**Kick-off: autonomous pallet forklift**

Our warehouse customer moves pallets by hand on two shifts and cannot fill the night one. It wants laser-guided autonomous forklifts that take pallets from the floor, stack them in low racking and return to charge. It will own the trucks and pay for their repairs, so worn parts must come out with ordinary tools. We plan 200 trucks a year.

**Work**
- 1,400 kg at a load centre of 600 mm; lift 2,900 mm, in 30 s or less when laden.
- Pallets 800 x 1,200 x 144 mm, entered from the 800 side. Two openings, 100 high and 228 wide, lie either side of a 145 mm centre block. Some pallets have boards right round the base.
- 1.5 m/s on runs between stations.
- Eight hours between charges at an average of 500 W. The supply is 24 V.

**Site**
- Floor pallets stand 250 mm apart, so the truck may be 1,300 mm wide at most.
- Length up to 2,550 mm, for the turning bays.
- Doorways are 2,400 mm high; the lowest pipes over the racks hang at 4,000 mm.
- The goods lift allows 1,450 kg for an empty truck with its battery.
- Dry and indoors; the floor has dips of up to 8 mm.
- Charge points have two sprung contacts, 100 mm apart, 1,800 mm over the floor.

**People**
- It shares aisles with pedestrians: ISO 3691-4 applies.
- Staff must be able to drive it by hand, walking with it. The hand control takes a 400 N pull at its grips.
- One fitter changes the battery within 15 minutes, with a roller table.

**Cost**
Aim for 24,000 euros a truck in parts and labour, tooling included. Processes and suppliers are open.

The designer's answer:

**What pallet, doorway and goods lift ask**

The payload weighs 13.7 kN and stands 600 mm ahead of the fork face. That moment has to reach the floor through the mast, the chassis and the load wheels. The boarded pallets forbid wheels under the load, the doorway limits the lowered mast, and the goods lift limits ballast.

**Legs beside the pallet**

A counterbalanced truck needs no legs. With the load 750 mm ahead of its front axle and its own mass 600 mm behind, it needs 1400 × 750 / 600 = 1,750 kg merely to balance. The limit is 1,450 kg. Legs under the forks make a narrow truck, but their wheels cannot cross the base boards.

I choose straddle legs, 980 mm apart inside and 1,180 mm over all. An 800 mm pallet has 90 mm on each side, and the next pallet is 60 mm from the leg. The load centre lies 90 mm on the mast's side of the load wheels' axle, so the load itself holds the truck down.

Each leg is a solid S355 bar, 100 x 60. The wheelbase is 1,360 mm. The payload puts 1400 × 1270 / 1360 = 1,307 kg on the load wheels, and I estimate 384 kg from the truck. That is about 850 kg per wheel, against a rating of 1,000 kg. Where the leg leaves its outrigger it sees 8.3 kN × 891 mm / 60 cm³, about 125 MPa.

**2,900 mm of lift under a 2,400 mm door**

A single-stage mast would have to reach beyond 3.3 m to hold the raised carriage's upper rollers. Two stages share the lift: two cylinders lift the inner mast 1,450 mm, and two leaf chains lift the carriage as far again. The fork shanks end at 3,595 mm when raised, under the pipes, so a costlier free-lift stage buys nothing.

With an estimated 225 kg of carriage and forks and 155 kg of inner mast, the cylinders push (2 × 1625 + 155) × 9.81 = 33.4 kN. Two 40 mm bores need 133 bar for that; relief is at 160. The pump's 8.5 l/min gives 56 mm/s at the rods and 113 at the forks.

**Carrying the load's moment**

The carriage hangs on chains 787 mm behind the load centre and has rollers 355 mm apart. Each roller takes 13.7 × 787 / 355 / 2 = 15 kN from the payload, and about 16 with the carriage; it is rated at 60. The rolled channels, 120 x 45 x 15, see 70 MPa from the payload. Acetal pads in the roller stubs take side thrust and are shimmed to 0.3 mm of play.

The forged forks are 120 x 45, with 6.87 kN × 600 mm / 40.5 cm³ = 102 MPa in the heel. They slide on their bars. For these pallets I set each 186 mm from the middle, which leaves 54 mm either side in its opening.

The battery leaves through a window in the left wall, and the mast's moment must pass round it. That wall is S355, and the upper front corner is swept to R40 ahead of the battery. At R5 the upper rear corner would see an estimated 315 to 360 MPa of local compression, which is at yield. So it is R30, which still clears the battery by 3 mm. Such a peak falls about with the cube root of the radius: 360 × ∛(5 / 30) = 198 MPa, against 355. That is a rule of thumb, and still the highest stress that I reckon with in the frame.

**One wheel that drives and steers**

Two driven wheels would need two gearboxes and controllers. One steered drive wheel of 230 mm costs less. A castor on each side steadies it. Rigid castors could lift it clear in a dip; sprung ones at 36 N/mm take only 2 × 36 × 8 = 576 N from it in the worst dip.

A 6 N m motor drives through 70/18 and 54/7, together 30 to 1. About 170 N m reaches the wheel. Rolling 2,600 kg at 2 % resistance needs 59. At 3,750 rpm the truck makes 1.5 m/s.

Turning on the spot needs at most 0.6 × 10.8 kN × 75 / 4 = 121 N m, at the wheel's full rating. The steering motor gives 32 × 6, about 180 after losses. A slewing ring rated at 135 kN carries the unit. Its 20 mm drive plate is machined in one set-up and then screwed and dowelled on shims, so frame welding cannot distort the bearing seat or the gear centres.

**Stopping for people**

The 16 N m brake gives 480 N m at the wheel, or 4.2 kN. That stops a laden truck from 1.5 m/s in about 0.7 m, if the tyre grips at 0.6. The front safety scanner's longest field is 1.3 m. The difference must cover the response of scanner, controller and brake, which I have yet to work out. A stop drops two contactors in series, the brake and a separate valve that holds the load.

With the forks leading there are only obstacle scanners and fork sensors, so I limit that direction to 0.3 m/s. The same limit holds once the forks stand over 290 mm. I accept slow pallet entry, but even so the truck can crush someone whom these sensors miss. Safety scanners that stop it must replace the obstacle scanners; where they can see past a carried pallet, and how they let the truck reach one that it fetches, has to be worked out, and they cost more.

The tiller steers by wire. By hand, the brake lifts only between 8 and 65° of tilt. A 400 N pull at the grips puts 217 N m on the sleeve that joins arm and foot, about 103 MPa.

**Processes for 200 a year**

The cost aim rules out large tools. Chassis, mast and cabinet are laser-cut plate, folded sheet and sawn stock, welded and powder coated. The hood is vacuum-formed ABS, which needs one mould half and asks for draft and soft corners. An injection tool of that size would not pay back. The gear housing is cast in ductile iron, drafted from its cover face, then machined. The tiller arm is sand-cast aluminium, hollow for its cable. Only small ABS covers and console shells are injection-moulded.

Motors, bevel set, cylinders, power pack, wheels, scanners and controllers are bought, so the owner can reorder them.

**Leads and hoses**

Hoses and leads cross under the battery. Motor cables hang in a loop above the drive unit, with slack for ±90°. Looms climb inside the two posts to the cabinet; the safety loom is a separate one, beside the sensors' loom in the left post. The carriage's lead has its own pulley beside the left sheave.

**Building and repairing it**

The chassis, both masts, the carriage and the bumper are welded and coated first. The gearbox is shimmed on a bench and hung in its ring; motors and power units follow. The outer mast is held by six screws and two dowels. Inner mast and carriage slide in from above, then come cylinders and chains. Battery, tiller, bumper, hood, posts and cabinet finish the truck.

Two screws hold the hood, but the tiller arm must come off before it. Two more hold the battery lid. The battery slides out to the left once plug and clamp are off. Five screws hold the drive wheel.

**Check against the brief**

- 1,400 kg at 600 mm: to be tested. The window's upper rear corner comes to about 200 MPa, against a yield of 355; I will strain-gauge it first.
- Lift 2,900 mm: met, 2 × 1,450. Time: met by calculation, 26 s.
- Pallets: met, boarded bases included: base boards and deck together take 144 − 100 = 44 mm, and the lowered forks lie 45 to 90 mm over the floor. Racking: not shown; the legs reach 190 mm past each side of the pallet, so I need the uprights' places from the buyer.
- 1.5 m/s: met with the cabinet leading; 0.3 with the forks leading or raised.
- Eight hours at 500 W: met, 4.0 kWh from a 5.0 kWh, 24 V battery; once that has aged to 80 % nothing is spare, and it must be replaced.
- Width 1,180, height 2,129 over the lidar, 3,595 raised: met. At full lift the pipes leave 4000 − 2990 = 1,010 mm for pallet and load; the buyer must say whether his are lower.
- Length: met in automatic running, 2,282, or 2,332 with a pallet; missed by hand with the tiller at 65°, about 2,770 laden. Its end stands 748 mm over a pivot 242 mm inside the bumper, so at 37° the laden truck measures 2332 + 748 × sin 37° − 242 = 2,540, and staff must hold it at least that steep in the bays. The grips are then only 140 mm beyond the bumper: room for the walker's feet is to be tested. The miss stays open until a shorter tilt vane enforces 37° or longer bays are agreed.
- Mass: estimated at 1,200 kg, to be weighed.
- Dips of 8 mm: met; the castors move nearly 10 each way.
- Charge contacts: met, strips at 1,799 mm and 100 apart.
- ISO 3691-4: not met with the forks leading, for want of safety scanners there. The rest and the stopping distance: to be tested.
- 400 N on the tiller: to be tested. The spindle under it sees 400 N × 834 mm / 1.39 cm³ = 240 MPa; its weld and the cast arm are unproven.
- Ordinary tools for worn parts: to be tested; the mast rollers are pressed on and need a puller.
- Battery change in 15 minutes: to be tested; the lid has to be tilted out between the cabinet's posts and the mast, which is tight.
- 24,000 euros: not costed; parts, labour and tooling must be added up before release. Welded plate, the formed hood, the single drive wheel and the plain two-stage mast serve it.

The model below still has the obstacle scanners. I won't release it for building until safety scanners have replaced them.

design.py (build123d, millimetres) builds the pieces and their assembly, and ends with product, the parts list, where each made piece names the folder of its shop programs. Its other words: bodies: what moves as one, the first standing still; joins: how the copies of a body hold; joints: a tree, each at 0 in the pose drawn; stops: copies that meet at the end of a range; loops: pins that close a linkage; couples: gears, screws, belts and cables; rolls: how it runs on the floor; springs: their two ends; cables: drawn only; order: each copy with the way it comes from, and how far; show: about six seconds of the product at work; along: threaded on before the wire is fixed; carries: the load of its use; yearly: how many are made in a year; spec: the ratings, loads, sizes and flows of such a product; drives: what moves each axis; tools: tool points with their payload; unit: two parts of one bought reducer or screw. Part 1 of 6:

FILE: design.py
"""Laser-guided straddle stacker, 1,400 kg at 600 mm, lift 2,900 mm.

x runs across the truck, y from the cabinet door toward the forks, z up. Of two copies the left one (-x) is the first.
"""
import functools
import math

from build123d import *


SIDES = (-1, 1)
X, Y, Z = Vector(1, 0, 0), Vector(0, 1, 0), Vector(0, 0, 1)
CUT = Mode.SUBTRACT
CLEAR = {3: 3.4, 4: 4.5, 5: 5.5, 6: 6.6, 8: 9, 10: 11, 12: 13.5, 16: 17.5}  # clearance holes
PITCH = {3: 0.5, 4: 0.7, 5: 0.8, 6: 1, 8: 1.25, 10: 1.5, 12: 1.75, 16: 2}

# Chassis
HALF, WALL, GROUND = 400, 8, 30
INSIDE = HALF - WALL
WALL_FRONT, WALL_REAR = -28, 480
WALL_OUTLINE = [(WALL_REAR, GROUND), (WALL_REAR, 787, 30), (200, 845), (32, 845, 50), (-14, 760, 250), (WALL_FRONT, 540), (WALL_FRONT, GROUND)]
WINDOW = (120, 416, 173, 735)  # the battery leaves through it: y0, y1, z0, z1
WINDOW_R, WINDOW_SWEEP, WINDOW_REAR_R = 5, 40, 30  # the mast's pull runs round the upper front corner, which is swept out ahead of the battery; the upper rear one clears it by 3
BULKHEAD_Y, BULKHEAD_T, DASH_AT, DASH_SLOPE, DASH_FRONT = 142, 8, (55, 894), 3, -43
REAR_Y, BAY_Z, BAY_T = 417, 174, 8  # rear wall and battery floor
SKIRT_TOP, SKIRT_R, SKIRT_CORNER, SKIRT_NOSE, SKIRT_RISE = 330, 150, -172, -258, 45
DRIVE_PLATE_Z, DRIVE_PLATE_T, DRIVE_PLATE_HALF, DRIVE_WEB_X, WEB_T = 334, 20, 192, 170, 10
DRIVE_TOP = DRIVE_PLATE_Z + DRIVE_PLATE_T
# The finished drive plate is screwed to three welded ledges, on shims that take up their twist to 0.05
LEDGE, LEDGE_X, LEDGE_FRONT, BULKHEAD_LEDGE, PLATE_SHIM, PLATE_GAP = (25, 30), 179, -140, (140, 30, 20), 1, 2
LEDGE_TOP, LEDGE_SCREW_Y, BULKHEAD_LEDGE_SCREWS = DRIVE_PLATE_Z - PLATE_SHIM, (-126, 25), [(x, BULKHEAD_Y - 18) for x in (-50, 50)]
PLATE_SCREWS = [(s * LEDGE_X, y) for s in SIDES for y in LEDGE_SCREW_Y] + BULKHEAD_LEDGE_SCREWS
PLATE_DOWEL, PLATE_DOWEL_Y, DOWEL_L = 8, -30, 40  # plate and ledges are reamed as one once the plate is screwed down, here each by itself
CASTOR_X, CASTOR_Y, CASTOR_H, CASTOR_D, CASTOR_TRAIL = 286, 35, 178, 125, 30
CASTOR_SCREWS = [(x, y) for x in (-52.5, 52.5) for y in (-40, 40)]  # fitted from below
# Each castor is sprung and bears 1.2 kN, so that the rigid drive wheel keeps 7 kN, and 6 kN in a dip of 10 mm
CASTOR_PIVOT, CASTOR_STOP, CASTOR_SWING, CASTOR_SPRING_X, CASTOR_SPRING_Z = (-50, 70), (-50, 95), 7, 50, (82, 146)
LEG_X, LEG_W, LEG_H, LEG_ROOT, LEG_END, LEG_TIP, LEG_MITRE = 540, 100, 60, 225, 1295, 1392, 54
LEG_TOP = GROUND + LEG_H
LEG_HOLES = [(0, 1030), (0, 1090)]
LOAD_WHEEL_Y, LOAD_WHEEL_D, LOAD_WHEEL_W, AXLE_D, NOSE_CHEEK = 1345, 85, 66, 20, 15
RIGGER_X, RIGGER_Y, RIGGER_END, RIGGER_TOP, RIGGER_T, GUSSET_T, GUSSET_TOP = 578, 118, 446, 165, 8, 12, 720
PAD_X, PAD_SCREWS = 492, (-70, 70)
RIGGER_MIDDLE = (RIGGER_Y + RIGGER_END) / 2
SIDE_SCANNER_AT, SIDE_SCANNER_SCREWS = (548, 520), (-40, 40)
LEAD_Z, LEAD_Y, SIDE_LEAD_X, TRUNK_AT = 118, 200, 528, (-135, 105)  # hoses and leads pass under the battery and rise here
BATTERY = (720, 240, 550)
BATTERY_Y, CLAMP_Y, PLUG_AT, PLUG_SCREWS = (BULKHEAD_Y + BULKHEAD_T + REAR_Y) / 2, 375, (60, 270), [(-22, 0), (22, 0)]
CLAMP_T, CLAMP_SCREW, GUIDE, STOP_BLOCK = 6, -23, (12, 25), (16, 18)
LID_FRONT, LID_Z, LID_LENGTH, LID_SLOPE, LID_T, LID_SKIRT = 152, 890, 276, 11.7, 2, 34
LID_SCREWS = [(x, 245) for x in (-250, 250)]

# Bumper
BUMPER_T, BUMPER_Z0, BUMPER_Z1, BUMPER_END = 4, 106, 330, 84
BUMPER_PLAN = [(HALF + BUMPER_T, -223), (294, -391), (51, -477)]
SLOT_Z0, SLOT_Z1, SLOT_START = 149, 211, 80
BUMPER_SCREWS = [(62, 288), (62, 130), (-150, 200)]  # y, z
SCANNER_BACK, SCANNER_Y, SCANNER_Z, SCANNER_SCREWS = -300, -355, 255, [(x, z) for x in (-36, 36) for z in (-25, 25)]
BRACKET_PLAN = [(-HALF, -190), (-70, SCANNER_BACK, 8), (70, SCANNER_BACK, 8), (HALF, -190)]

# Hood: its middle line (y, z, radius), and by height the crown of its front and the radius of its corners
HOOD_HALF, HOOD_T, HOOD_REAR, HOOD_Z0, HOOD_GAP, HOOD_DRAFT = 390, 4, 75, 331, 2, 0.05
DASH = Pos(0, *DASH_AT) * Rot(DASH_SLOPE, 0, 0)
HOOD_TOP = [tuple((DASH * Pos(0, y, HOOD_GAP + HOOD_T)).position)[1:] for y in (-70, 70)]
HOOD_LINE = [(-256, 290), (-256, 362, 26), (-168, 380, 24), (-168, 600, 2000), (-152, 805, 130), (*HOOD_TOP[0], 130), HOOD_TOP[1]]
HOOD_CROWN = [(290, 72), (362, 72), (400, 42), (780, 42), (890, 0), (910, 0)]
HOOD_CORNER = [(290, 135), (362, 135), (400, 100), (780, 100), (890, 60), (910, 60)]
PANEL_HALF, PANEL_TOP, PANEL_DEEP = 240, 782, 8  # the sunk middle of the hood
DIAL_X, DIAL_Y, DIAL_Z, DIAL_DISH, DIAL_FLAT, DIAL_HOLE = -195, -122, 712, (118, 84), (72, 52), (100, 58)
NICHE = [(60, 320), (60, 366, 8), (85, 366, 8), (85, 560, 150), (48, 650, 45)]
HOOD_SCREWS = [DASH * Pos(x, 0) for x in (-220, 220)]
HOOD_TAB, HOOD_TABS = (40, 15, 16), [Pos(s * 215, -228, HOOD_Z0 - 6) * Rot(0, 0, s * 12.4) for s in SIDES]  # they drop into notches of the bumper
KNOB, KNOB_NOTCH = DASH * Pos(0, -20), (-24, 24, 11, 110, 20)

# Drive unit, about the steering axis
DRIVE_Y, WHEEL_D, WHEEL_W = -15, 230, 75
AXLE_Z = WHEEL_D / 2
SPUR_MODULE, MOTOR_TEETH, SPUR_TEETH, BEVEL_TEETH, CROWN_TEETH = 1.5, 18, 70, 7, 54
PINION_X = SPUR_MODULE * (MOTOR_TEETH + SPUR_TEETH) / 2
STEER_MODULE, STEER_TEETH, STEER_PINION_TEETH, STEER_ANGLE = 2.5, 108, 18, 40
STEER_DISTANCE = STEER_MODULE * (STEER_TEETH + STEER_PINION_TEETH) / 2
CASE_X0, CASE_X1, CASE_R, CASE_TOP, CASE_NECK, CASE_ROOM, CASE_DRAFT = 40, 102, 88, 235, 62, 142, 2
SPUR_BACKLASH, STEER_BACKLASH, STEER_PINION_W, PINION_BORE, PINION_KEYWAY = 0.1, 0.1, 24, 16, (5.05, 2.3)
# Tapered roller bearings to ISO 355: bore, outside, whole width, cone's width, cup's width. Both pairs stand back to back.
B30203, B30205, B30207 = (17, 40, 13.25, 12, 11), (25, 52, 16.25, 15, 13), (35, 72, 18.25, 17, 15)
WHEEL_CUP, COVER_CUP, LOWER_CUP, UPPER_CUP = 66.25, 108, 205.25, 227  # the cups' backs
WHEEL_CONE, COVER_CONE, LOWER_CONE, UPPER_CONE = WHEEL_CUP - B30207[2], COVER_CUP + B30205[2], LOWER_CUP - B30203[2], UPPER_CUP + B30203[2]  # the cones' backs
CROWN_HUB, PINION_SHIM, SHAFT_END, SHAFT_WASHER, COVER_END = (66, 98), 0.5, COVER_CONE - 0.5, 5, 141
CASE_FLOOR, CASE_BORE, WHEEL_SEAT, PINION_SEAT, PINION_ROOM = 71, 62, 71.98, (39.98, CASE_TOP - LOWER_CUP + B30203[4]), (33, 76)  # seats to N7
CUP_RECESS, FLOOR_BORE = (40.05, UPPER_CUP + B30203[4] - CASE_TOP), 36
# The pinion's seal lies under its lower bearing: both bearings run in grease, which a nipple feeds between them, and the bevel set below runs in oil
PINION_SEAL, PINION_SEAL_Z, NIPPLE_Z, GREASE_GROOVE = (28, 37, 4), 187, 216, (6, 0.7)
SEAL_SEAT, NIPPLE_AT, NIPPLE_DEEP = (PINION_SEAL[1], CASE_TOP - PINION_SEAL_Z), (0, NIPPLE_Z - AXLE_Z, CASE_X1), CASE_X1 - PINION_X - B30203[1] / 2 + 2
OIL_PLUGS, BREATHER_AT = [(0, -62), (48, 28)], (0, 58)  # drain, and the filler that sets the level at 22 over the axle
SPUR_HUB, SPUR_ROOM, CROWN_KEY, CROWN_KEY_AT = (26, UPPER_CONE), (114, 33), (10, 8, 28), (0, 12.5, 82)
SPUR_KEY, SPUR_KEY_Z, STEER_KEY, STEER_KEY_Z, BRAKE_KEY, BRAKE_KEY_AT = (5, 5, 28), 254.5, (5, 5, 22), 293, (6, 6, 16), (6, 0, 11)
SHAFT_SEATS = [(45, 36, WHEEL_CONE - 1), (35.02, WHEEL_CONE, WHEEL_CONE + B30207[3]), (25.02, CROWN_HUB[1] - 1, SHAFT_END - 0.8)]  # ground, for the seal and two bearings: d, from, to
GASKET_T, HOME_R, HOME_SWITCH_R, HOME_ANGLE, HOME_SWITCH_Z = 0.5, 126.5, 128, 160, 309.5
STEER_SEAT, ANGLE_SEAT, ANGLE_ENCODER_ANGLE, ANGLE_ENCODER_TOP = 60.05, 52.05, -30, 420
FLOOR_T, FLOOR_D = 12, 252
GEAR_Z0, GEAR_Z1, SPUR_Z0, SPUR_Z1 = 283, 303, 250, 270
SLEW_Z, SLEW_TOP, SLEW_BORE, SLEW_OD = 309, 337, 115, 240
SLEW_SEAT = SLEW_OD + 0.05  # a recess under the drive plate, cut in one set-up with the seats of both pinions
MOTOR_Z, MOTOR_TOP, MOTOR_D, MOTOR_NOSE, ADAPTOR_RECESS = 370, 600, 160, 95, (15, 9)
MOTOR_SHAFT, MOTOR_NECK = 35, (23, 6)  # a thick drive end holds the overhung pinion square to its wheel; the cutter runs out in the neck behind the teeth
SPUR_WASHER, SPUR_NUT, NUT_ROOM = (15, 28, 2.5), (14, 21, 14), (36, 45)  # at 60 N m the nut clamps wheel, cones and spacer with 25 kN; the pinion pulls with 12 kN at most
PINION_END = SPUR_Z1 + SPUR_WASHER[2] + SPUR_NUT[2] + 3
FLOOR_SCREWS = [(x, y) for x in (58, 86) for y in (-42, 42)]

# Mast and carriage
MAST_Y, CHANNEL_W, CHANNEL_H, CHANNEL_T, CHANNEL_GAP = 425, 120, 45, 15, 6
OUTER_X, INNER_SHIFT = 343, 8
INNER_X = OUTER_X - CHANNEL_H - CHANNEL_GAP  # backs of the channels
MAST_Z0, OUTER_TOP, INNER_TOP, TOP_PLATE_T, STROKE = 40, 1930, 1965, 30, 1450
OUTER_Y = MAST_Y + CHANNEL_W / 2
INNER_Y = OUTER_Y + INNER_SHIFT
MAST_SCREW_X, GUARD_X, SCREW_LUG_L = OUTER_X + 22, OUTER_X - CHANNEL_T / 2, 44  # no hole breaks into a roller's track
MAST_SCREWS, GUARD_SCREWS, GUARD_Z = (230, 460, 690), (930, 1290, 1650), (860, 1740)
MAST_DOWEL, MAST_DOWEL_AT, MAST_LUG = 12, (452, 757), (25, 50)  # the dowels take the load's moment; wall and lug are reamed as one once the mast is bolted on, here each by itself
ROLLER_D, ROLLER_W, ROLLER_BORE, STUB_SHOULDER, STUB_L = 89.4, 30, 35, 5, 27  # rollers are picked in grades to suit their channel; each sealed bearing is one ring
THRUST_D, THRUST_SHANK, THRUST_SHIM, THRUST_PLAY = 44, (22, 12), 1.5, 0.3  # a pad in each stub takes side thrust on the web, shimmed to this play
MAST_ROLLERS, CARRIAGE_ROLLERS, OVER_TRAVEL = (85, 435), (85, 440), 25  # 16 kN on a roller at rated load
CYLINDER_X, CYLINDER_Y, CYLINDER_Z0, CYLINDER_TOP, BARREL_D, BORE_D, ROD_D = 369, 490, 80, 1910, 48, 40, 32
TIE_Z0, TIE_Z1, PLATE_T = 1750, 1825, 20
WELD_BEVEL = 12  # at 45 degrees, welded flush
CYLINDER_FOOT, FOOT_RELIEF, FOOT_RECESS = (45, 90, 40), (15, 5), (20, 20)  # the barrel's seat stands clear over the upper weld
SHEAVE_X, SHEAVE_Z, CHAIN_Y, CHAIN_R, SHEAVE_PIN, HANGER_T, HANGER_GAP = 158, 1905, 468, 40, 25, 10, 35
SHEAVE_BEARING, FLAG_T, FLAG_SCREW, PULLEY_W = (47, 30, 29), 5, 35, 14  # NNF 5005: outside, inner and outer ring's width
HANGER_FACE = HANGER_GAP / 2 + HANGER_T
PULLEY_Y = CHAIN_Y + HANGER_FACE + 1 + PULLEY_W / 2  # the carriage's lead has a pulley of its own, behind the left sheave
MAST_LEAD_D, MAST_LEAD_X, MAST_LEAD_CLIPS, LOOM_D = 5, -88, (250, 720), 29
GUARD_NOTCHES, GUARD_HOLES = (-200, 0, 200), (-300, 300)  # in the cylinder guards, from their middle
FIXED_LUG_Z, MOVING_LUG_Z, WIRE_LUG_Z = 1775, 250, 440
ROLLER_PLATE_X, CARRIAGE_Y = INNER_X - CHANNEL_H - CHANNEL_GAP - PLATE_T, 590
ROLLER_PLATE_SWEEP, TOP_NOTCH_X = 50, ROLLER_PLATE_X + PLATE_T + CHANNEL_GAP / 2  # the upper fork bar's pull runs round this corner, and the top plate's notch clears it
TOP_SCREWS = [(INNER_X - CHANNEL_T / 2 - 2, s * (CHANNEL_W / 2 - CHANNEL_T / 2 - 2)) for s in SIDES]
LOWER_BAR, UPPER_BAR, BAR_FACE = (160, 350), (425, 605), CARRIAGE_Y + PLATE_T
FORK_X, FORK_W, FORK_T, FORK_L, FORK_TAPER, FORK_TIP, FORK_TOP, HEEL_R = 105, 120, 45, 1150, 120, 22, 90, 15  # forged; 102 MPa in the heel at rated load
SHANK_TOP, HOOK_H, LOWER_HOOK_H, HOOK_T, HOOK_LIP, HOOK_PLAY, HOOK_SCREW_X, FORK_SLIDE = 695, 75, 35, 40, 25, 1, 40, 215
HEEL = BAR_FACE + FORK_T
FORK_STOPS = [(s * x, LOWER_BAR[1] - 18) for s in SIDES for x in (FORK_X - FORK_W / 2 - 5, FORK_X + FORK_SLIDE + FORK_W / 2 + 5)]
PALLET_SENSOR_Z = 117  # level with a pallet's deck, on the floor (100 to 144) and on the forks (90 to 134)
SPLITTER_AT, TIP_SENSOR_Z, TIP_WEB = (-120, 290), -25, (FORK_L - 130, FORK_L - 110)
# The inner channel's flange covers a safety switch until the forks stand 290 over the floor
MAST_SWITCH_AT, MAST_SWITCH_GAP, MAST_SWITCH_L, MAST_SWITCH_HOLE = (CHANNEL_H / 2 - INNER_X, 140), 3, 60, 18.5
ENCODER_Z, ENCODER_SCREWS = 320, [(-52, 20), (52, 20)]

# Tiller
TILLER_Y, DECK_Z, DECK_D, DECK_T, TILLER_HOUSING_Z, SWIVEL, TILT = -195, 376, 150, 10, 244, 90, 72
PIVOT, SPRING_FOOT, SPRING_HEAD, SPRING_PIN, BUSH_D = (-235, 480), (-235, 442), (-172, 590), 8, 14  # y, z
FOOT_SLOT, FOOT_WINDOW, FOOT_FLOOR, FOOT_R, WAY_D, WAY_DEEP, WAY_OUT = (400, 560, -10, 10, 9), (458, 505, -14, 14, 13), -246, 8, 14, 130, (-255, 425)
SPRING_L = math.dist(SPRING_FOOT, SPRING_HEAD)
SPRING_OPEN, SPRING_STROKE, SPRING_FLOOR = 165, 50, 18  # 4 of its stroke are left at the upper stop, and 9.7 at the lower
SPRING_SHUT = SPRING_OPEN - SPRING_STROKE
FOOT_HALF, FOOT_BACK, FOOT_TOP, CHEEK_X, CHEEK_T, STOP_R = 28, -215, 626, 29.2, 8, 50
FOOT_OUTLINE = [(-282, FOOT_TOP), (-280, 540, 300), (-264, 470, 200), (-264, 425, 12), (FOOT_BACK, 425, 12), (FOOT_BACK, 575, 60), (-232, 605, 40), (-232, FOOT_TOP)]
SLEEVE_Y, SLEEVE_D, SLEEVE_IN, SLEEVE_SCREWS, DOG = -257, 30, 45, (-32, -14, 16, 34), (5.5, 4)  # the screws' dog points stand in holes of the sleeve
# A steel vane on the foot covers the tilt switch between these angles
DRIVING_TILT, VANE_R, VANE_T, VANE_STEP, VANE_SCREWS, TILT_SWITCH_ANGLE = (8, 65), (38, 52), 3, 450, [(-246, 436), (-226, 436)], 30
SENSOR_SCREW_Z, ARM_SEAM = TILLER_HOUSING_Z - 20, 935
# z, front y, back y, half width, fullness
ARM_ROWS = [(627, -282, -232, 29, 4), (690, -282, -232, 29, 4), (780, -268, -218, 28, 4), (900, -232, -180, 30, 4), (965, -214, -156, 38, 3.5),
            (1010, -212, -144, 72, 3), (1050, -220, -148, 135, 3), (1100, -226, -158, 182, 4), (1150, -224, -166, 200, 6), (1172, -219, -171, 200, 6), (1186, -215, -175, 198, 6)]
ARM_CORE_ROWS = [(585, -269, -245, 12, 2), (680, -269, -245, 12, 2), (720, -272, -235, 20, 3), (780, -262, -224, 22, 3), (900, -226, -186, 24, 3), (965, -207, -163, 31, 3),
                 (1010, -205, -151, 58, 3), (1050, -210, -158, 108, 3), (1090, -214, -166, 145, 3), (1110, -214, -168, 145, 3)]
GRIP_Y, GRIP_Z, GRIP_BAR, BAR_HALF, HORN_GAP, HORN_Z, HORN_DEEP, BAR_SCREW_X, BAR_RECESS = -195, 1168, 16, 188, 172, 1158, 96, 181, (9, 5)
SHELL, DRAFT = 2.5, 1  # mouldings
CONSOLE = [(25, 1064, 250), (82, 1073.5, 200), (128, 1094, 110), (154, 1117, 60), (166, 1136, 50), (170, 1152, 4), (157, 1152, 4), (153, 1135, 40), (138, 1113, 40), (112, 1102, 60), (43, 1100, 26), (30, 1190, 6)]
KEYS, KEY_D, KEY_DEEP = [(x, 1084) for x in (-35, 0, 35)], 16, 18  # lower, horn and lift, on the face that lies on top in use
THROTTLE_SCREW_X = -12
CONSOLE_T, CONSOLE_SCREWS = 27, [(-70, 1086), (70, 1086), (0, 1125)]
SHROUD_LINE = [(78.5, DECK_Z), (76.5, 470), (73, 540), (60, 592), (42, 620), (20, 633), (0, 636)]
SHROUD_ANGLES, COVER_TOP, FOOT_COVER_SCREWS = (35, 145), 371, [(-30, -250), (30, -250)]

# Posts and cabinet
POST_T, POST_SCREWS, POST_LAP_SCREWS = 8, [(62, 785), (62, 693), (80, 550), (15, 550)], [(80, 1066), (80, 1008), (80, 948), (158, 1008)]
LOWER_POST = [(180, 1085, 12), (180, 738, 8), (104, 738, 8), (100, 513, 15), (-22, 513, 20), (-14, 735, 150), (42, 835, 100), (38, 1085, 25)]
CABINET_Z0, CABINET_Z1, CABINET_FRONT, CABINET_REAR, SHEET, SIDE_T, DOOR_DEEP, DOOR_R = 1350, 1710, 52, 256, 2, 3, 50, 14
UPPER_POST = [(CABINET_REAR, CABINET_Z0), (254, 1245, 100), (180, 1085, 100), (178, 915, 10), (44, 915, 10), (38, 1085), (50, CABINET_Z0)]
TRAY_Y0, TRAY_Y1, TRAY_H, TRAY_T, TRAY_BAR = 55, 250, 42, 3, 20
TRAY_SCREWS, CABINET_SCREW_Y = [(y, 1328) for y in (82, 132, 185)], (107, 215)
LOOM_HOLES, LOOM_HOLE = [(x, 150) for x in (-335, 335)], 44
CLIP_AT, GLANDS = (110, (1110, 1190)), (180, 230)
CONTROL_Z, SCREEN, SCREEN_HOLE = 1482, (194, 134), (176, 116)
DOOR_STOP_X, DOOR_BUTTONS = -252, {"Mode switch": (-186,), "Selector": (190,), "Green button": (-135,), "Yellow button": (138,), "White button": (242,)}
SIDE_STOP, SIDE_YELLOW, SIDE_WHITE, SIDE_LAMP, FAN_AT, LOCK_AT = (222, 1537), (222, 1479), (222, 1421), (126, 1654), (122, 1527), (92, 1440)
FAN_SCREWS = [(a, b) for a in (-35.75, 35.75) for b in (-35.75, 35.75)]  # 80 mm fan
HINGE_Z, HINGE_X, HINGE_Y, HINGE_SCREW = (1387, 1674), -HALF - 6, 51, 15
HINGE_PAD, HINGE_PAD_T, HINGE_HOLES = (14, 44), 5, (-15, 15)
# The door's leads hang in bights beside the hinge line, with slack for its whole swing: x of each, y where they leave the door and y of their bellies
SAFETY_BIGHT_X, SCREEN_BIGHT_X, BIGHT_Y, BELLY_Y = -360, -375, 50, 20
PANEL_HOLE, LEGEND_PLATE, LEGEND_T = 22.3, (-15, 15, -16, 24), 1  # 22 mm controls, each on a blank legend plate
TOWER_AT, LIDAR_Y, LIDAR_Z, AERIALS = (-348, 140), 162, 1966, [(-245, 222), (-125, 222)]
LAMP_H = 57
LIDAR_SEAMS, LIDAR_PLUGS, POLE_RIB = [(76, 8, 12), (68.5, 40, 42), (68.5, 88, 90)], (34, 54), (52, 45, 6)
POLE_SCREWS = [(x, y) for x in (-38, 38) for y in (-38, 38)]
COLLECTOR_AT, COLLECTOR_Z, COLLECTOR = (205, 18), 1780, (210, 390)
GLAND_Y = 200
BRACKET_Y, BRACKET_SCREWS, COLLECTOR_SCREWS = 120, [(x, y) for x in (-20, 20) for y in (-40, 40)], [(x, y) for x in (-68, 68) for y in (-40, 40)]
MOUNT_Y, MOUNT_T, DOUBLER_T = 232, 4, 4  # plates inside the cabinet
DOUBLER_Z = CABINET_Z1 - SHEET - DOUBLER_T
RAIL_AT, RAIL_SCREWS = (-60, 1435), [(-190, 0), (190, 0)]
SAFETY_X, SAFETY_W, MODULE_W = -131, 100, 22.5  # the output module plugs into the side of the safety controller
MODULE_X = SAFETY_X + (SAFETY_W + MODULE_W) / 2
COMPUTER_AT, COMPUTER_SCREWS = (-100, 1590), [(x, z) for x in (-115, 115) for z in (-40, 40)]
BOARD_AT, BOARD, BOARD_SCREWS, BOARD_T = (160, 1590), (120, 80), [(x, z) for x in (-55, 55) for z in (-35, 35)], 1.6
BOARD_SOCKETS = {"Supply": (-38, -28), "Inputs": (-42, 8), "Tower": (42, 16), "Left lamp": (42, 2), "Right lamp": (42, -7), "Left fan": (42, -16), "Right fan": (42, -25)}

# Power panel on the bulkhead (x, z)
PANEL_T, PANEL_BOX, PANEL_SCREWS = 8, (170, 384, 375, 820), [(x, z) for x in (184, 370) for z in (390, 805)]
TRACTION_AT, TRACTION_SCREWS = (278, 590), [(x, z) for x in (-80, 80) for z in (-60, 60)]
TRACTION_STUDS = [(x, 45) for x in (-52, -26, 0, 26, 52)]
STEERING_AT, STEERING_SCREWS = (278, 455), [(-66, 0), (66, 0)]
CONTACTORS_AT, FUSE_AT, STEERING_FUSE_AT, EAR_SCREWS = [(235, 715), (330, 715)], (235, 780), (330, 780), [(-38, 0), (38, 0)]
FUSE_STUDS = [(-19, 0), (19, -12), (19, 14)]  # feed, 250 A way, 20 A way
CHARGE_CONTACTOR_AT, HORN_AT, HORN_SCREWS = (115, 815), (115, 690), [(0, -45)]
PACK_AT, PACK_SCREWS = (-285, 490), [(-41, 0), (41, 0)]
INPUT_BOX_AT, SAFETY_BOX_AT, INPUT_BOX_SCREWS = (-135, 700), (-35, 700), [(0, -68), (0, 68)]
BULKHEAD_HOLES = [(PLUG_AT[0], 742, 50), (TRUNK_AT[0], LEAD_Z, 64)]  # cable and hose ways: x, z, d
REAR_HOLES = [(-CYLINDER_X, LEAD_Z, 28), (CYLINDER_X, LEAD_Z, 28), (0, LEAD_Z, 30), (*MAST_SWITCH_AT, MAST_SWITCH_HOLE)]


# ---------------------------------------------------------------- sketches and features

def polar(radius, count, start=0):
    return [(radius * math.cos(math.radians(start + 360 * k / count)), radius * math.sin(math.radians(start + 360 * k / count))) for k in range(count)]


def path(points, closed=False):
    """A wire through corners (x, y) or (x, y, radius)."""
    spots, runs = [Vector(*p[:2]) for p in points], []
    for k, p in enumerate(spots):
        if len(points[k]) < 3 or not points[k][2]:
            runs.append([p])
            continue
        a, b, r = (spots[k - 1] - p).normalized(), (spots[(k + 1) % len(spots)] - p).normalized(), points[k][2]
        half = math.acos(a.dot(b)) / 2
        runs.append([p + a * (r / math.tan(half)), p + (a + b).normalized() * (r / math.sin(half) - r), p + b * (r / math.tan(half))])
    edges = []
    for k, run in enumerate(runs):
        if len(run) == 3:
            edges.append(Edge.make_three_point_arc(*run))
        after = runs[(k + 1) % len(runs)][0]
        if (closed or k < len(runs) - 1) and (after - run[-1]).length > 1e-6:
            edges.append(Edge.make_line(run[-1], after))
    return Wire(edges)


def outline(points):
    """The sketch inside corners (x, y) or (x, y, radius)."""
    turn = sum(a[0] * b[1] - b[0] * a[1] for a, b in zip(points, [*points[1:], points[0]]))
    return Face(path(points if turn > 0 else points[::-1], closed=True))


def oblong(x0, x1, y0, y1, r=0):
    return outline([(x0, y0, r), (x1, y0, r), (x1, y1, r), (x0, y1, r)])


def centred(w, h, r=0):
    return oblong(-w / 2, w / 2, -h / 2, h / 2, r)


def both_ways(points):
    """Corners of a right half, with their mirror images."""
    return [*points, *((-p[0], *p[1:]) for p in points[::-1] if p[0])]


def beside(points, gap):
    """The corners of the line that runs gap to the left of another."""
    spots, out = [Vector(*p[:2]) for p in points], []
    ways = [(b - a).normalized() for a, b in zip(spots, spots[1:])]
    for p, spot, a, b in zip(points, spots, [ways[0], *ways], [*ways, ways[-1]]):
        q = spot + Z.cross(a + b) * (gap / (1 + a.dot(b)))
        out.append((q.X, q.Y, p[2] - math.copysign(1, a.cross(b).Z) * gap if len(p) > 2 else 0))
    return out


def bent(points, thickness):
    """Section of bent sheet: one skin by its corners, the metal to the left of it."""
    return outline([*points, *beside(points, thickness)[::-1]])


def section(points):
    """Half section (radius, z) of a piece that is round about z."""
    return Plane.XZ * outline(points)


def gear(module, teeth, backlash):
    """Involute spur gear, 20 degrees, with a tooth on +x."""
    pitch = module * teeth / 2
    base, root, tip = pitch * math.cos(math.radians(20)), pitch - 1.25 * module, pitch + module
    involute = lambda r: math.tan(a := math.acos(min(base / r, 1))) - a
    half = lambda r: (math.pi * module / 2 - backlash) / (2 * pitch) + involute(pitch) - involute(r)
    low, edges = max(base, root), []
    for k in range(teeth):
        at = lambda r, way, n=k: Vector(r * math.cos(2 * math.pi * n / teeth + way * half(r)), r * math.sin(2 * math.pi * n / teeth + way * half(r)))
        radii = (low, low + 0.4 * (tip - low), tip)
        edges += [Edge.make_line(at(root, -1), at(low, -1))] if low > root else []
        edges += [Edge.make_three_point_arc(*(at(r, -1) for r in radii)), Edge.make_line(at(tip, -1), at(tip, 1)), Edge.make_three_point_arc(*(at(r, 1) for r in radii[::-1]))]
        edges += [Edge.make_line(at(low, 1), at(root, 1))] if low > root else []
        edges.append(Edge.make_line(at(root, 1), at(root, -1, k + 1)))
    return Face(Wire(edges))


def block(x0, x1, y0, y1, z0, z1, r=0, mode=Mode.ADD):
    extrude(Pos(0, 0, z0) * oblong(x0, x1, y0, y1, r), z1 - z0, mode=mode)


def rounds(d, spots, length, along=Z, mode=Mode.ADD):
    """Round bosses, or with CUT holes, that start at the spots."""
    with Locations(*(aim(spot, along) for spot in spots)):
        Cylinder(d / 2, length, align=(Align.CENTER, Align.CENTER, Align.MIN), mode=mode)


def holes(d, spots):
    with Locations(*spots):
        Hole(d / 2, 1000)


def sunk_holes(size, spots, along):
    """Countersunk for ISO 10642; along points out of the face."""
    with Locations(*(aim(spot, along) for spot in spots)):
        CounterSinkHole(CLEAR[size] / 2, 1.12 * size, 25, 90)


def blind_holes(d, spots, depth, along, tapped=True):
    """Drilled holes with their points; a tapped one is drilled deeper at its core size."""
    core, deep = (d - PITCH[d], depth + 2 * PITCH[d]) if tapped and d in PITCH else (d, depth)
    hole = [(0, 0), (d / 2, 0), (d / 2, depth), *([(core / 2, depth), (core / 2, deep)] if core < d else []), (0, deep + 0.3 * core)]
    for spot in spots:
        place = aim(spot, along)
        revolve(place * section(hole), Axis(spot, along), mode=CUT)


def aim(at, along):
    """The place whose z points along."""
    along = Vector(along).normalized()
    return Plane(Vector(at), x_dir=Y if abs(along.X) > 0.99 else X - along * along.X, z_dir=along).location


def on_x(x):
    """For a plate that is sketched in y and z, and is thick from x to the right."""
    return Plane.YZ.offset(x).location


def on_y(y, x=0, z=0):
    """For a piece that is sketched in x and z, and is thick from y toward the tiller."""
    return Pos(x, y, z) * Plane.XZ.location


def left_and_right(x, thickness):
    """Both places of a plate whose inner face lies x from the middle."""
    return [on_x(-x - thickness), on_x(x)]


def between(table, v):
    """The value at v in a table of (v, value)."""
    (a, p), (b, q) = next((pair for pair in zip(table, table[1:]) if v <= pair[1][0]), table[-2:])
    return p + (q - p) * min(max((v - a) / (b - a), 0), 1)


def ease(v):
    v = min(max(v, 0), 1)
    return v * v * (3 - 2 * v)


STEER_AT, ANGLE_ENCODER_AT = (polar(STEER_DISTANCE, 1, angle)[0] for angle in (STEER_ANGLE, ANGLE_ENCODER_ANGLE))
ANGLE_ENCODER_SCREWS, SPEED_ENCODER_SCREWS = polar(35.5, 3, ANGLE_ENCODER_ANGLE), [(-36, 0), (36, 0)]
SLEW_OUTER_SCREWS, SLEW_INNER_SCREWS = polar(108.5, 6, 10), polar(69.5, 6, 30)
MOTOR_SCREWS, BRAKE_SCREWS, STEER_MOTOR_SCREWS = polar(91, 4, 45), polar(56, 3, 90), polar(43, 4, 45)
WHEEL_SCREWS, COVER_SCREWS, GEAR_SCREWS = polar(40, 5, 90), polar(80, 6), [polar(112, 1, a)[0] for a in (72, 115, 158, 202, 245, 288)]
TILLER_HOUSING_SCREWS, LIDAR_SCREWS = polar(32, 4), polar(60, 3, 90)
HOME_SCREW_AT, HOME_SWITCH_AT = (polar(r, 1, HOME_ANGLE)[0] for r in (HOME_R, HOME_SWITCH_R))
SHROUD_SCREWS = [Rot(0, 0, angle) * aim((SHROUD_LINE[0][0], 0, DECK_Z + DECK_T / 2), X) for angle in SHROUD_ANGLES]
TILT_SWITCH_AT = tuple(Vector(PIVOT) + Vector(polar(sum(VANE_R) / 2, 1, TILT_SWITCH_ANGLE - 90)[0]))[:2]
LID = Pos(0, LID_FRONT, LID_Z) * Rot(-LID_SLOPE, 0, 0)
SKIRT_RUN, BRACKET_RUN = Vector(HALF, SKIRT_CORNER - SKIRT_NOSE).normalized(), (Vector(*BRACKET_PLAN[0]) - Vector(*BRACKET_PLAN[1][:2])).normalized()
# Where leads pass through plates, z pointing out of the face
SKIRT_WAY = aim((-130 * SKIRT_RUN.X, SKIRT_NOSE + 130 * SKIRT_RUN.Y, SCANNER_Z), (-SKIRT_RUN.Y, -SKIRT_RUN.X, 0))
BRACKET_WAY, POLE_WAY, LEAD_HOLE = aim(Vector(*BRACKET_PLAN[1][:2], SCANNER_Z) + BRACKET_RUN * 72, Z.cross(BRACKET_RUN)), aim((0, -20, 160), -Y), 16
ROOF_WAY = aim((0, LIDAR_Y + 6, DOUBLER_Z), -Z)
SKIRT_PLAN = [(-HALF, WALL_FRONT), (-HALF, SKIRT_CORNER, SKIRT_R), (0, SKIRT_NOSE, 300), (HALF, SKIRT_CORNER, SKIRT_R), (HALF, WALL_FRONT)]
BAND_PLAN = [(-HALF - BUMPER_T, BUMPER_END), *((-x, y, 10) for x, y in BUMPER_PLAN), *((x, y, 10) for x, y in BUMPER_PLAN[::-1]), (HALF + BUMPER_T, BUMPER_END)]


def shifted(spots, x=0, y=0, z=None):
    return [(a + x, b + y) if z is None else (a + x, b + y, z) for a, b in spots]


def clip_sizes(bore):
    """How high a loop clip's middle stands."""
    return bore / 2 + 1.5, bore / 2 + 9.5


def plan_inside(plan, gap):
    return outline(beside(plan, gap))


# ---------------------------------------------------------------- chassis

def make_wall(side):
    with BuildPart() as wall:
        extrude(outline(WALL_OUTLINE), WALL)
        if side < 0:
            y0, y1, z0, z1 = WINDOW
            extrude(outline([(y0, z0, WINDOW_R), (y1, z0, WINDOW_R), (y1, z1, WINDOW_REAR_R), (y0, z1, WINDOW_SWEEP)]), WALL, mode=CUT)
        holes(8, POST_SCREWS + BUMPER_SCREWS[:2])
        holes(MAST_DOWEL, [MAST_DOWEL_AT])
        holes(LEAD_HOLE, [(LEAD_Y, LEAD_Z)])  # for the side scanner's lead
    return wall.part


def make_bulkhead():
    back, front, down = BULKHEAD_Y + BULKHEAD_T, (DASH * Pos(0, DASH_FRONT)).position, -Plane(DASH).z_dir
    with BuildPart() as plate:
        extrude(Plane.YZ * bent([(back, 60), (back, front.Z + (back - front.Y) * math.tan(math.radians(DASH_SLOPE)), 18), (front.Y, front.Z)], BULKHEAD_T), INSIDE, both=True)
        for s in SIDES:  # the dash is narrower than the hood
            block(*sorted((s * 300, s * HALF)), -50, 200, 822, 950, mode=CUT)
        for x, z, d in BULKHEAD_HOLES:
            rounds(d, [(x, BULKHEAD_Y, z)], BULKHEAD_T, Y, CUT)
        rounds(8, [(x, BULKHEAD_Y, z) for x, z in PANEL_SCREWS], BULKHEAD_T, Y, CUT)
        rounds(CLEAR[10], [(x, BULKHEAD_Y, z) for x, z in shifted(PACK_SCREWS, *PACK_AT)], BULKHEAD_T, Y, CUT)
        for screws, unit in ((INPUT_BOX_SCREWS, INPUT_BOX_AT), (INPUT_BOX_SCREWS, SAFETY_BOX_AT), (EAR_SCREWS, CHARGE_CONTACTOR_AT), (HORN_SCREWS, HORN_AT)):
            rounds(5, [(x, BULKHEAD_Y, z) for x, z in shifted(screws, *unit)], BULKHEAD_T, Y, CUT)
        rounds(6, [place.position for place in HOOD_SCREWS], BULKHEAD_T, down, CUT)
        rounds(PANEL_HOLE, [KNOB.position], BULKHEAD_T, down, CUT)
    return plate.part


def make_rear_wall():
    under_lid = [(LID * Pos(0, y, -LID_T)).position for y in (215, (MAST_Y - LID_FRONT + LID_T * math.sin(math.radians(LID_SLOPE))) / math.cos(math.radians(LID_SLOPE)))]
    with BuildPart() as plate:
        extrude(Plane.YZ * bent([(MAST_Y, 60), (MAST_Y, under_lid[1].Z, 18), (under_lid[0].Y, under_lid[0].Z)], WALL), INSIDE, both=True)
        for s in SIDES:
            block(*sorted((s * 345, s * HALF)), 300, 450, 770, 950, mode=CUT)
        rounds(CLEAR[12], [(s * MAST_SCREW_X, REAR_Y, z) for s in SIDES for z in MAST_SCREWS], WALL, Y, CUT)
        for x, z, d in REAR_HOLES:
            rounds(d, [(x, REAR_Y, z)], WALL, Y, CUT)
        rounds(6, [(x, REAR_Y, ENCODER_Z + z) for x, z in ENCODER_SCREWS], WALL, Y, CUT)
        rounds(5, [(MAST_LEAD_X + clip_sizes(MAST_LEAD_D)[1], REAR_Y, z) for z in MAST_LEAD_CLIPS], WALL, Y, CUT)
        rounds(6, [(LID * Pos(x, y, -LID_T)).position for x, y in LID_SCREWS], WALL, -Plane(LID).z_dir, CUT)
    return plate.part


def make_battery_floor():
    with BuildPart() as floor:
        extrude(oblong(-INSIDE, INSIDE, BULKHEAD_Y + BULKHEAD_T, REAR_Y), BAY_T)
        holes(8, [(CLAMP_SCREW - BATTERY[0] / 2, CLAMP_Y)])
    return floor.part


def make_battery_guide():
    with BuildPart() as guide:
        block(-BATTERY[0] / 2, BATTERY[0] / 2, -GUIDE[0] / 2, GUIDE[0] / 2, 0, GUIDE[1])
    return guide.part


def make_stop_block():
    with BuildPart() as stop:
        extrude(centred(STOP_BLOCK[0], STOP_BLOCK[0]), STOP_BLOCK[1])
    return stop.part


def make_skirt():
    run = SKIRT_RUN
    with BuildPart() as skirt:
        extrude(Pos(0, 0, GROUND) * bent(SKIRT_PLAN, WALL), SKIRT_TOP - GROUND)
        for s in SIDES:  # the lower edge rises toward the nose, to clear ramps
            facet = Plane((0, SKIRT_NOSE, 0), x_dir=(s * run.X, run.Y, 0), z_dir=(s * run.Y, -run.X, 0) if s > 0 else (run.Y, run.X, 0))
            extrude(facet * outline([(-10, 0), (275, 0), (275, GROUND), (90, GROUND + SKIRT_RISE), (-10, GROUND + SKIRT_RISE)]), 25, both=True, mode=CUT)
        rounds(LEAD_HOLE, [SKIRT_WAY.position], WALL, -Plane(SKIRT_WAY).z_dir, CUT)
    return skirt.part


def make_drive_plate():
    with BuildPart() as plate:
        extrude(outline(both_ways([(DRIVE_PLATE_HALF, BULKHEAD_Y - PLATE_GAP, 10), (DRIVE_PLATE_HALF, LEDGE_FRONT, 20), (72, -180, 20), (72, -212, 10), (46, -228, 10), (46, -260, 8)])), DRIVE_PLATE_T)
        holes(185, [(0, DRIVE_Y)])
        holes(CLEAR[8], shifted(SLEW_OUTER_SCREWS, 0, DRIVE_Y))
        rounds(SLEW_SEAT, [(0, DRIVE_Y, 0)], SLEW_TOP - DRIVE_PLATE_Z, Z, CUT)
        holes(STEER_SEAT, shifted([STEER_AT], 0, DRIVE_Y))
        holes(ANGLE_SEAT, shifted([ANGLE_ENCODER_AT], 0, DRIVE_Y))
        holes(5, shifted(ANGLE_ENCODER_SCREWS, ANGLE_ENCODER_AT[0], ANGLE_ENCODER_AT[1] + DRIVE_Y))
        holes(6, shifted(STEER_MOTOR_SCREWS, STEER_AT[0], STEER_AT[1] + DRIVE_Y))
        holes(12, shifted([HOME_SWITCH_AT], 0, DRIVE_Y))
        holes(41, [(0, TILLER_Y)])
        holes(CLEAR[6], shifted(TILLER_HOUSING_SCREWS, 0, TILLER_Y))
        holes(5, FOOT_COVER_SCREWS)
        holes(CLEAR[10], PLATE_SCREWS)
        holes(PLATE_DOWEL, [(s * LEDGE_X, PLATE_DOWEL_Y) for s in SIDES])
        block(TRUNK_AT[0] - 28, TRUNK_AT[0] + 28, TRUNK_AT[1] - 28, BULKHEAD_Y + 30, 0, DRIVE_PLATE_T, 27, CUT)  # cable way
    return plate.part


def make_drive_web():
    top = LEDGE_TOP - LEDGE[1]
    with BuildPart() as web:
        extrude(outline([(BULKHEAD_Y, 90), (BULKHEAD_Y, top), (-135, top), (-135, 290), (-70, CASTOR_H - 15), (60, 90)]), WEB_T)
        holes(40, [(-40, 260)])
    return web.part


def make_drive_ledge():
    with BuildPart() as ledge:
        block(-LEDGE[0] / 2, LEDGE[0] / 2, LEDGE_FRONT, BULKHEAD_Y, -LEDGE[1], 0)
        blind_holes(10, [(0, y, 0) for y in LEDGE_SCREW_Y], 18, -Z)
        blind_holes(PLATE_DOWEL, [(0, PLATE_DOWEL_Y, 0)], 23, -Z, tapped=False)
    return ledge.part


def make_bulkhead_ledge():
    length, width, thickness = BULKHEAD_LEDGE
    with BuildPart() as ledge:
        block(-length / 2, length / 2, BULKHEAD_Y - width, BULKHEAD_Y, -thickness, 0)
        holes(10, BULKHEAD_LEDGE_SCREWS)
    return ledge.part


def make_castor_plate():
    with BuildPart() as plate:
        extrude(oblong(DRIVE_WEB_X + WEB_T - CASTOR_X, INSIDE - CASTOR_X, -60, BULKHEAD_Y - CASTOR_Y), WEB_T)
        holes(10, CASTOR_SCREWS)
    return plate.part


def make_bumper_boss():
    with BuildPart() as boss:
        extrude(outline(boss_plan()), PLATE_T)
        blind_holes(8, [(HALF, BUMPER_SCREWS[2][0], PLATE_T / 2)], 16, -X)
    return boss.part


def boss_plan():
    """A lug that stands out from the skirt's corner."""
    y, corner = BUMPER_SCREWS[2][0], path(SKIRT_PLAN).edges().filter_by(GeomType.CIRCLE).sort_by(Axis.X)[-1].arc_center
    on_skirt = lambda v: (corner.X + math.sqrt((SKIRT_R + 0.1) ** 2 - (v - corner.Y) ** 2), v)
    return [(HALF, y - 14), (HALF, y + 14), on_skirt(y + 14), on_skirt(y + 7), on_skirt(y), on_skirt(y - 7), on_skirt(y - 14)]


def make_leg(side):
    slant = LEG_W / 2 * math.tan(math.radians(LEG_MITRE))
    with BuildPart() as leg:
        extrude(outline([(side * LEG_W / 2, LEG_ROOT + slant), (side * LEG_W / 2, LEG_END), (-side * LEG_W / 2, LEG_END), (-side * LEG_W / 2, LEG_ROOT - slant)]), LEG_H / 2, both=True)
        blind_holes(12, shifted(LEG_HOLES, z=LEG_H / 2), 20, -Z)
        blind_holes(5, [(side * (SIDE_SCANNER_AT[0] - LEG_X), SIDE_SCANNER_AT[1] + y, LEG_H / 2) for y in SIDE_SCANNER_SCREWS], 12, -Z)
    return leg.part


def make_leg_root():
    with BuildPart() as root:
        block(HALF, LEG_X - LEG_W / 2, LEG_ROOT - 69, RIGGER_END, -LEG_H / 2, LEG_H / 2)
    return root.part


def make_wheel_cheek():
    low = GROUND - 10
    with BuildPart() as cheek:
        extrude(outline([(LEG_END, GROUND), (LEG_END + 25, low, 20), (LEG_TIP, low, 15), (LEG_TIP, LEG_TOP, 8), (LEG_END, LEG_TOP)]), NOSE_CHEEK)
        holes(AXLE_D, [(LOAD_WHEEL_Y, LOAD_WHEEL_D / 2)])
        rounds(6, [(LOAD_WHEEL_Y, low, NOSE_CHEEK / 2)], LOAD_WHEEL_D / 2 - low, Y, CUT)
    return cheek.part


def make_load_axle():
    r, half = AXLE_D / 2 - 0.02, LEG_W / 2
    with BuildPart() as axle:
        revolve(section([(0, -half), (r - 1, -half), (r, 1 - half), (r, half - 1), (r - 1, half), (0, half)]))
    return axle.part


def make_outrigger():
    half = (RIGGER_END - RIGGER_Y) / 2
    with BuildPart() as box:
        extrude(Plane.XZ * bent([(RIGGER_X, LEG_TOP), (RIGGER_X, RIGGER_TOP, 18), (HALF, RIGGER_TOP)], RIGGER_T), half, both=True)
        rounds(6, [(PAD_X, y, RIGGER_TOP) for y in PAD_SCREWS], RIGGER_T, -Z, CUT)
    return box.part


def make_gusset():
    with BuildPart() as gusset:
        extrude(outline([(HALF, LEG_TOP - 6), (RIGGER_X, LEG_TOP - 6, 6), (RIGGER_X, RIGGER_TOP + 4, 20), (HALF + 14, GUSSET_TOP), (HALF, GUSSET_TOP)]), GUSSET_T)
    return gusset.part


def make_outrigger_end():
    with BuildPart() as end:
        extrude(outline([(HALF, LEG_TOP), (RIGGER_X, LEG_TOP), (RIGGER_X, RIGGER_TOP, 18), (HALF, RIGGER_TOP)]), RIGGER_T)
        holes(LEAD_HOLE, [(SIDE_LEAD_X, LEAD_Z)])
    return end.part


def make_slide_pad():
    with BuildPart() as pad:
        extrude(centred(44, 180, 20), 8)
        sunk_holes(6, [(0, y, 8) for y in PAD_SCREWS], Z)
    return pad.part


def make_battery_clamp():
    with BuildPart() as clamp:
        extrude(Plane.XZ * bent([(BATTERY[0] / 2 - INSIDE, 0), (0, 0, 2 * CLAMP_T), (0, 85)], CLAMP_T), 18, both=True)
        rounds(CLEAR[8], [(CLAMP_SCREW, 0, 0)], CLAMP_T, Z, CUT)
        rounds(CLEAR[8], [(0, 0, 45)], CLAMP_T, -X, CUT)
    return clamp.part


def make_battery_lid():
    with BuildPart() as lid:
        extrude(Plane.XZ * bent([(HALF - 1, -LID_SKIRT), (HALF - 1, 0, 10), (1 - HALF, 0, 10), (1 - HALF, -LID_SKIRT)], LID_T), -LID_LENGTH + 8)
        holes(CLEAR[6], LID_SCREWS)
    return lid.part


# ---------------------------------------------------------------- bumper

def slot_plan():
    """What the scanner sweeps through the bumper."""
    corner, next_corner = Vector(*BUMPER_PLAN[0]), Vector(*BUMPER_PLAN[1])
    way = (next_corner - corner).normalized()
    start, out = corner + way * SLOT_START, Z.cross(way) * 20
    return Pos(0, 0, BUMPER_Z0) * outline(both_ways([tuple(start - out)[:2], tuple(start + out)[:2], (300, -520)]))


def make_bumper_sill():  # the strip under the slot is bent by itself and welded in
    with BuildPart() as sill:
        extrude(Pos(0, 0, BUMPER_Z0) * bent(BAND_PLAN, BUMPER_T), SLOT_Z0 - BUMPER_Z0)
        extrude(slot_plan(), SLOT_Z0 - BUMPER_Z0, mode=Mode.INTERSECT)
    return sill.part

def make_bumper_band():
    with BuildPart() as band:
        extrude(Pos(0, 0, BUMPER_Z0) * bent(BAND_PLAN, BUMPER_T), BUMPER_Z1 - BUMPER_Z0)
        extrude(slot_plan(), SLOT_Z1 - BUMPER_Z0, mode=CUT)
        block(-30, 30, -500, -450, SLOT_Z1, 260, mode=CUT)  # the scanner's display is read here
        block(-40, 40, -500, -450, 298, BUMPER_Z1, mode=CUT)
        rounds(CLEAR[8], [(-HALF - 10, y, z) for y, z in BUMPER_SCREWS], 2 * HALF + 20, X, CUT)
    return band.part


def make_bumper_deck(lower):
    with BuildPart() as deck:
        extrude(plan_inside([(BAND_PLAN[0][0], -105), *BAND_PLAN[1:-1], (BAND_PLAN[-1][0], -105)], BUMPER_T), BUMPER_T)
        extrude(plan_inside(SKIRT_PLAN, -2), BUMPER_T, mode=CUT)
        if lower:  # the scanner goes in from below
            block(-55, 55, SCANNER_BACK - 112, SCANNER_BACK, 0, BUMPER_T, 3, CUT)
        else:  # notches for the hood's tabs
            for tab in HOOD_TABS:
                extrude(tab * oblong(-HOOD_TAB[0] / 2 - 2, HOOD_TAB[0] / 2 + 2, -1, 20), -HOOD_Z0, mode=CUT)
    return deck.part


def make_scanner_bracket():
    with BuildPart() as bracket:
        extrude(Pos(0, 0, BUMPER_Z0 + BUMPER_T) * bent(BRACKET_PLAN, BUMPER_T), BUMPER_Z1 - BUMPER_Z0 - 2 * BUMPER_T)
        rounds(CLEAR[5], [(x, SCANNER_BACK, SCANNER_Z + z) for x, z in SCANNER_SCREWS], BUMPER_T, Y, CUT)
        rounds(LEAD_HOLE, [BRACKET_WAY.position], BUMPER_T, -Plane(BRACKET_WAY).z_dir, CUT)
    return bracket.part


# ---------------------------------------------------------------- hood

def hood_point(x, y, z):
    """Draft on the sides, the sunk panel and the dish round the display."""
    if y < -60:
        y += PANEL_DEEP * ease((PANEL_HALF - abs(x)) / 30 + 0.5) * ease((PANEL_TOP - z) / 24 + 0.5) * ease((z - 385) / 40)
        flat, dish = (math.hypot((x - DIAL_X) / a, (z - DIAL_Z) / b) for a, b in (DIAL_FLAT, DIAL_DISH))
        if dish < 1:
            y += (DIAL_Y - y) * (1 if flat <= 1 else ease((1 - dish) / (flat - dish) * flat))
    return Vector(x * (1 - HOOD_DRAFT * (HOOD_REAR - y) / HOOD_HALF), y, z)


@functools.cache
def hood_body(wall=0):
    """Lofted through sections that fan out from level to upright; with wall, the room inside."""
    line, rows, across = path(HOOD_LINE), 64, 84
    grid, planes = [], []
    for k in range(rows + 1):
        y, z, _ = line.position_at(k / rows)
        back = Vector(0, 200 - y, -190 * max((k / rows - 0.4) / 0.6, 0) ** 2)
        crown, corner = between(HOOD_CROWN, z), between(HOOD_CORNER, z)
        cut = path([(-HOOD_HALF, back.length), (-HOOD_HALF, 0, corner), (HOOD_HALF, 0, corner), (HOOD_HALF, back.length)])
        spots = [cut.position_at(n / across) for n in range(across + 1)]
        grid.append([hood_point(*(Vector(p.X, y, z) + back.normalized() * (p.Y + crown * (p.X / HOOD_HALF) ** 2))) for p in spots])
        planes.append(Plane((0, y, z), z_dir=X.cross(back)))
    wires = []
    for k, row in enumerate(grid):
        spots = []
        for n, p in enumerate(row):
            inward = (grid[min(k + 1, rows)][n] - grid[max(k - 1, 0)][n]).cross(row[min(n + 1, across)] - row[max(n - 1, 0)]).normalized()
            p = p + inward * wall
            spots.append(p.project_to_plane(planes[k]) if k in (0, rows) else p)
        wires.append(Wire([Edge.make_spline(spots, parameters=list(range(across + 1))), Edge.make_line(spots[-1], spots[0])]))
    return Solid.make_loft(wires)


def make_hood():
    with BuildPart() as hood:
        add(hood_body())
        block(-HALF, HALF, -300, HOOD_REAR, HOOD_Z0, 950, mode=Mode.INTERSECT)
        add(hood_body(HOOD_T), mode=CUT)
        extrude(Plane.XZ * outline(both_ways(NICHE)), 300, mode=CUT)
        extrude(Plane.XZ * Pos(DIAL_X, DIAL_Z) * centred(*DIAL_HOLE, 25), 300, mode=CUT)
        extrude(Pos(0, 0, 850) * oblong(*KNOB_NOTCH), 100, mode=CUT)
        rounds(8, [place.position for place in HOOD_SCREWS], 20, Plane(DASH).z_dir, CUT)
    return hood.part


def make_hood_tab():
    with BuildPart() as tab:
        block(-HOOD_TAB[0] / 2, HOOD_TAB[0] / 2, 0, HOOD_TAB[1], 0, HOOD_TAB[2])
    return tab.part


# ---------------------------------------------------------------- mast and carriage

def channel(z1):
    """Rolled channel, its back on y = 0."""
    w, t = CHANNEL_W / 2, CHANNEL_T
    return Pos(0, 0, MAST_Z0) * outline(both_ways([(w, 0), (w, CHANNEL_H), (w - t, CHANNEL_H), (w - t, t)])), z1 - MAST_Z0


def make_outer_channel(side):
    with BuildPart() as upright:
        extrude(*channel(OUTER_TOP))
        blind_holes(6, [(-side * CHANNEL_W / 2, OUTER_X - GUARD_X, z) for z in GUARD_SCREWS], 14, X * side)
    return upright.part


def make_inner_channel():
    with BuildPart() as upright:
        extrude(*channel(INNER_TOP))
        blind_holes(10, [(y, INNER_X - x, INNER_TOP) for x, y in TOP_SCREWS], 24, -Z)
    return upright.part


def make_mast_lug():
    with BuildPart() as lug:
        extrude(centred(*MAST_LUG), INSIDE - OUTER_X - 1)
        holes(MAST_DOWEL, [(0, 0)])
    return lug.part


def make_screw_lug():
    with BuildPart() as lug:
        extrude(centred(*MAST_LUG), SCREW_LUG_L)
        rounds(12, [(-MAST_LUG[0] / 2, 0, MAST_SCREW_X - OUTER_X)], MAST_LUG[0], X, CUT)
    return lug.part


def make_top_tie():
    with BuildPart() as tie:
        extrude(oblong(8 - OUTER_X, OUTER_X - 8, TIE_Z0, TIE_Z1, 4), PLATE_T)
    return tie.part


def make_lifting_eye():
    with BuildPart() as eye:
        extrude(outline([(-38, 0), (38, 0), (56, 112, 47), (-56, 112, 47)]), 15)
        holes(66, [(0, 64)])
    return eye.part


def make_outer_tie():
    with BuildPart() as tie:
        extrude(centred(2 * (OUTER_X - CHANNEL_H), 40), 6)
    return tie.part
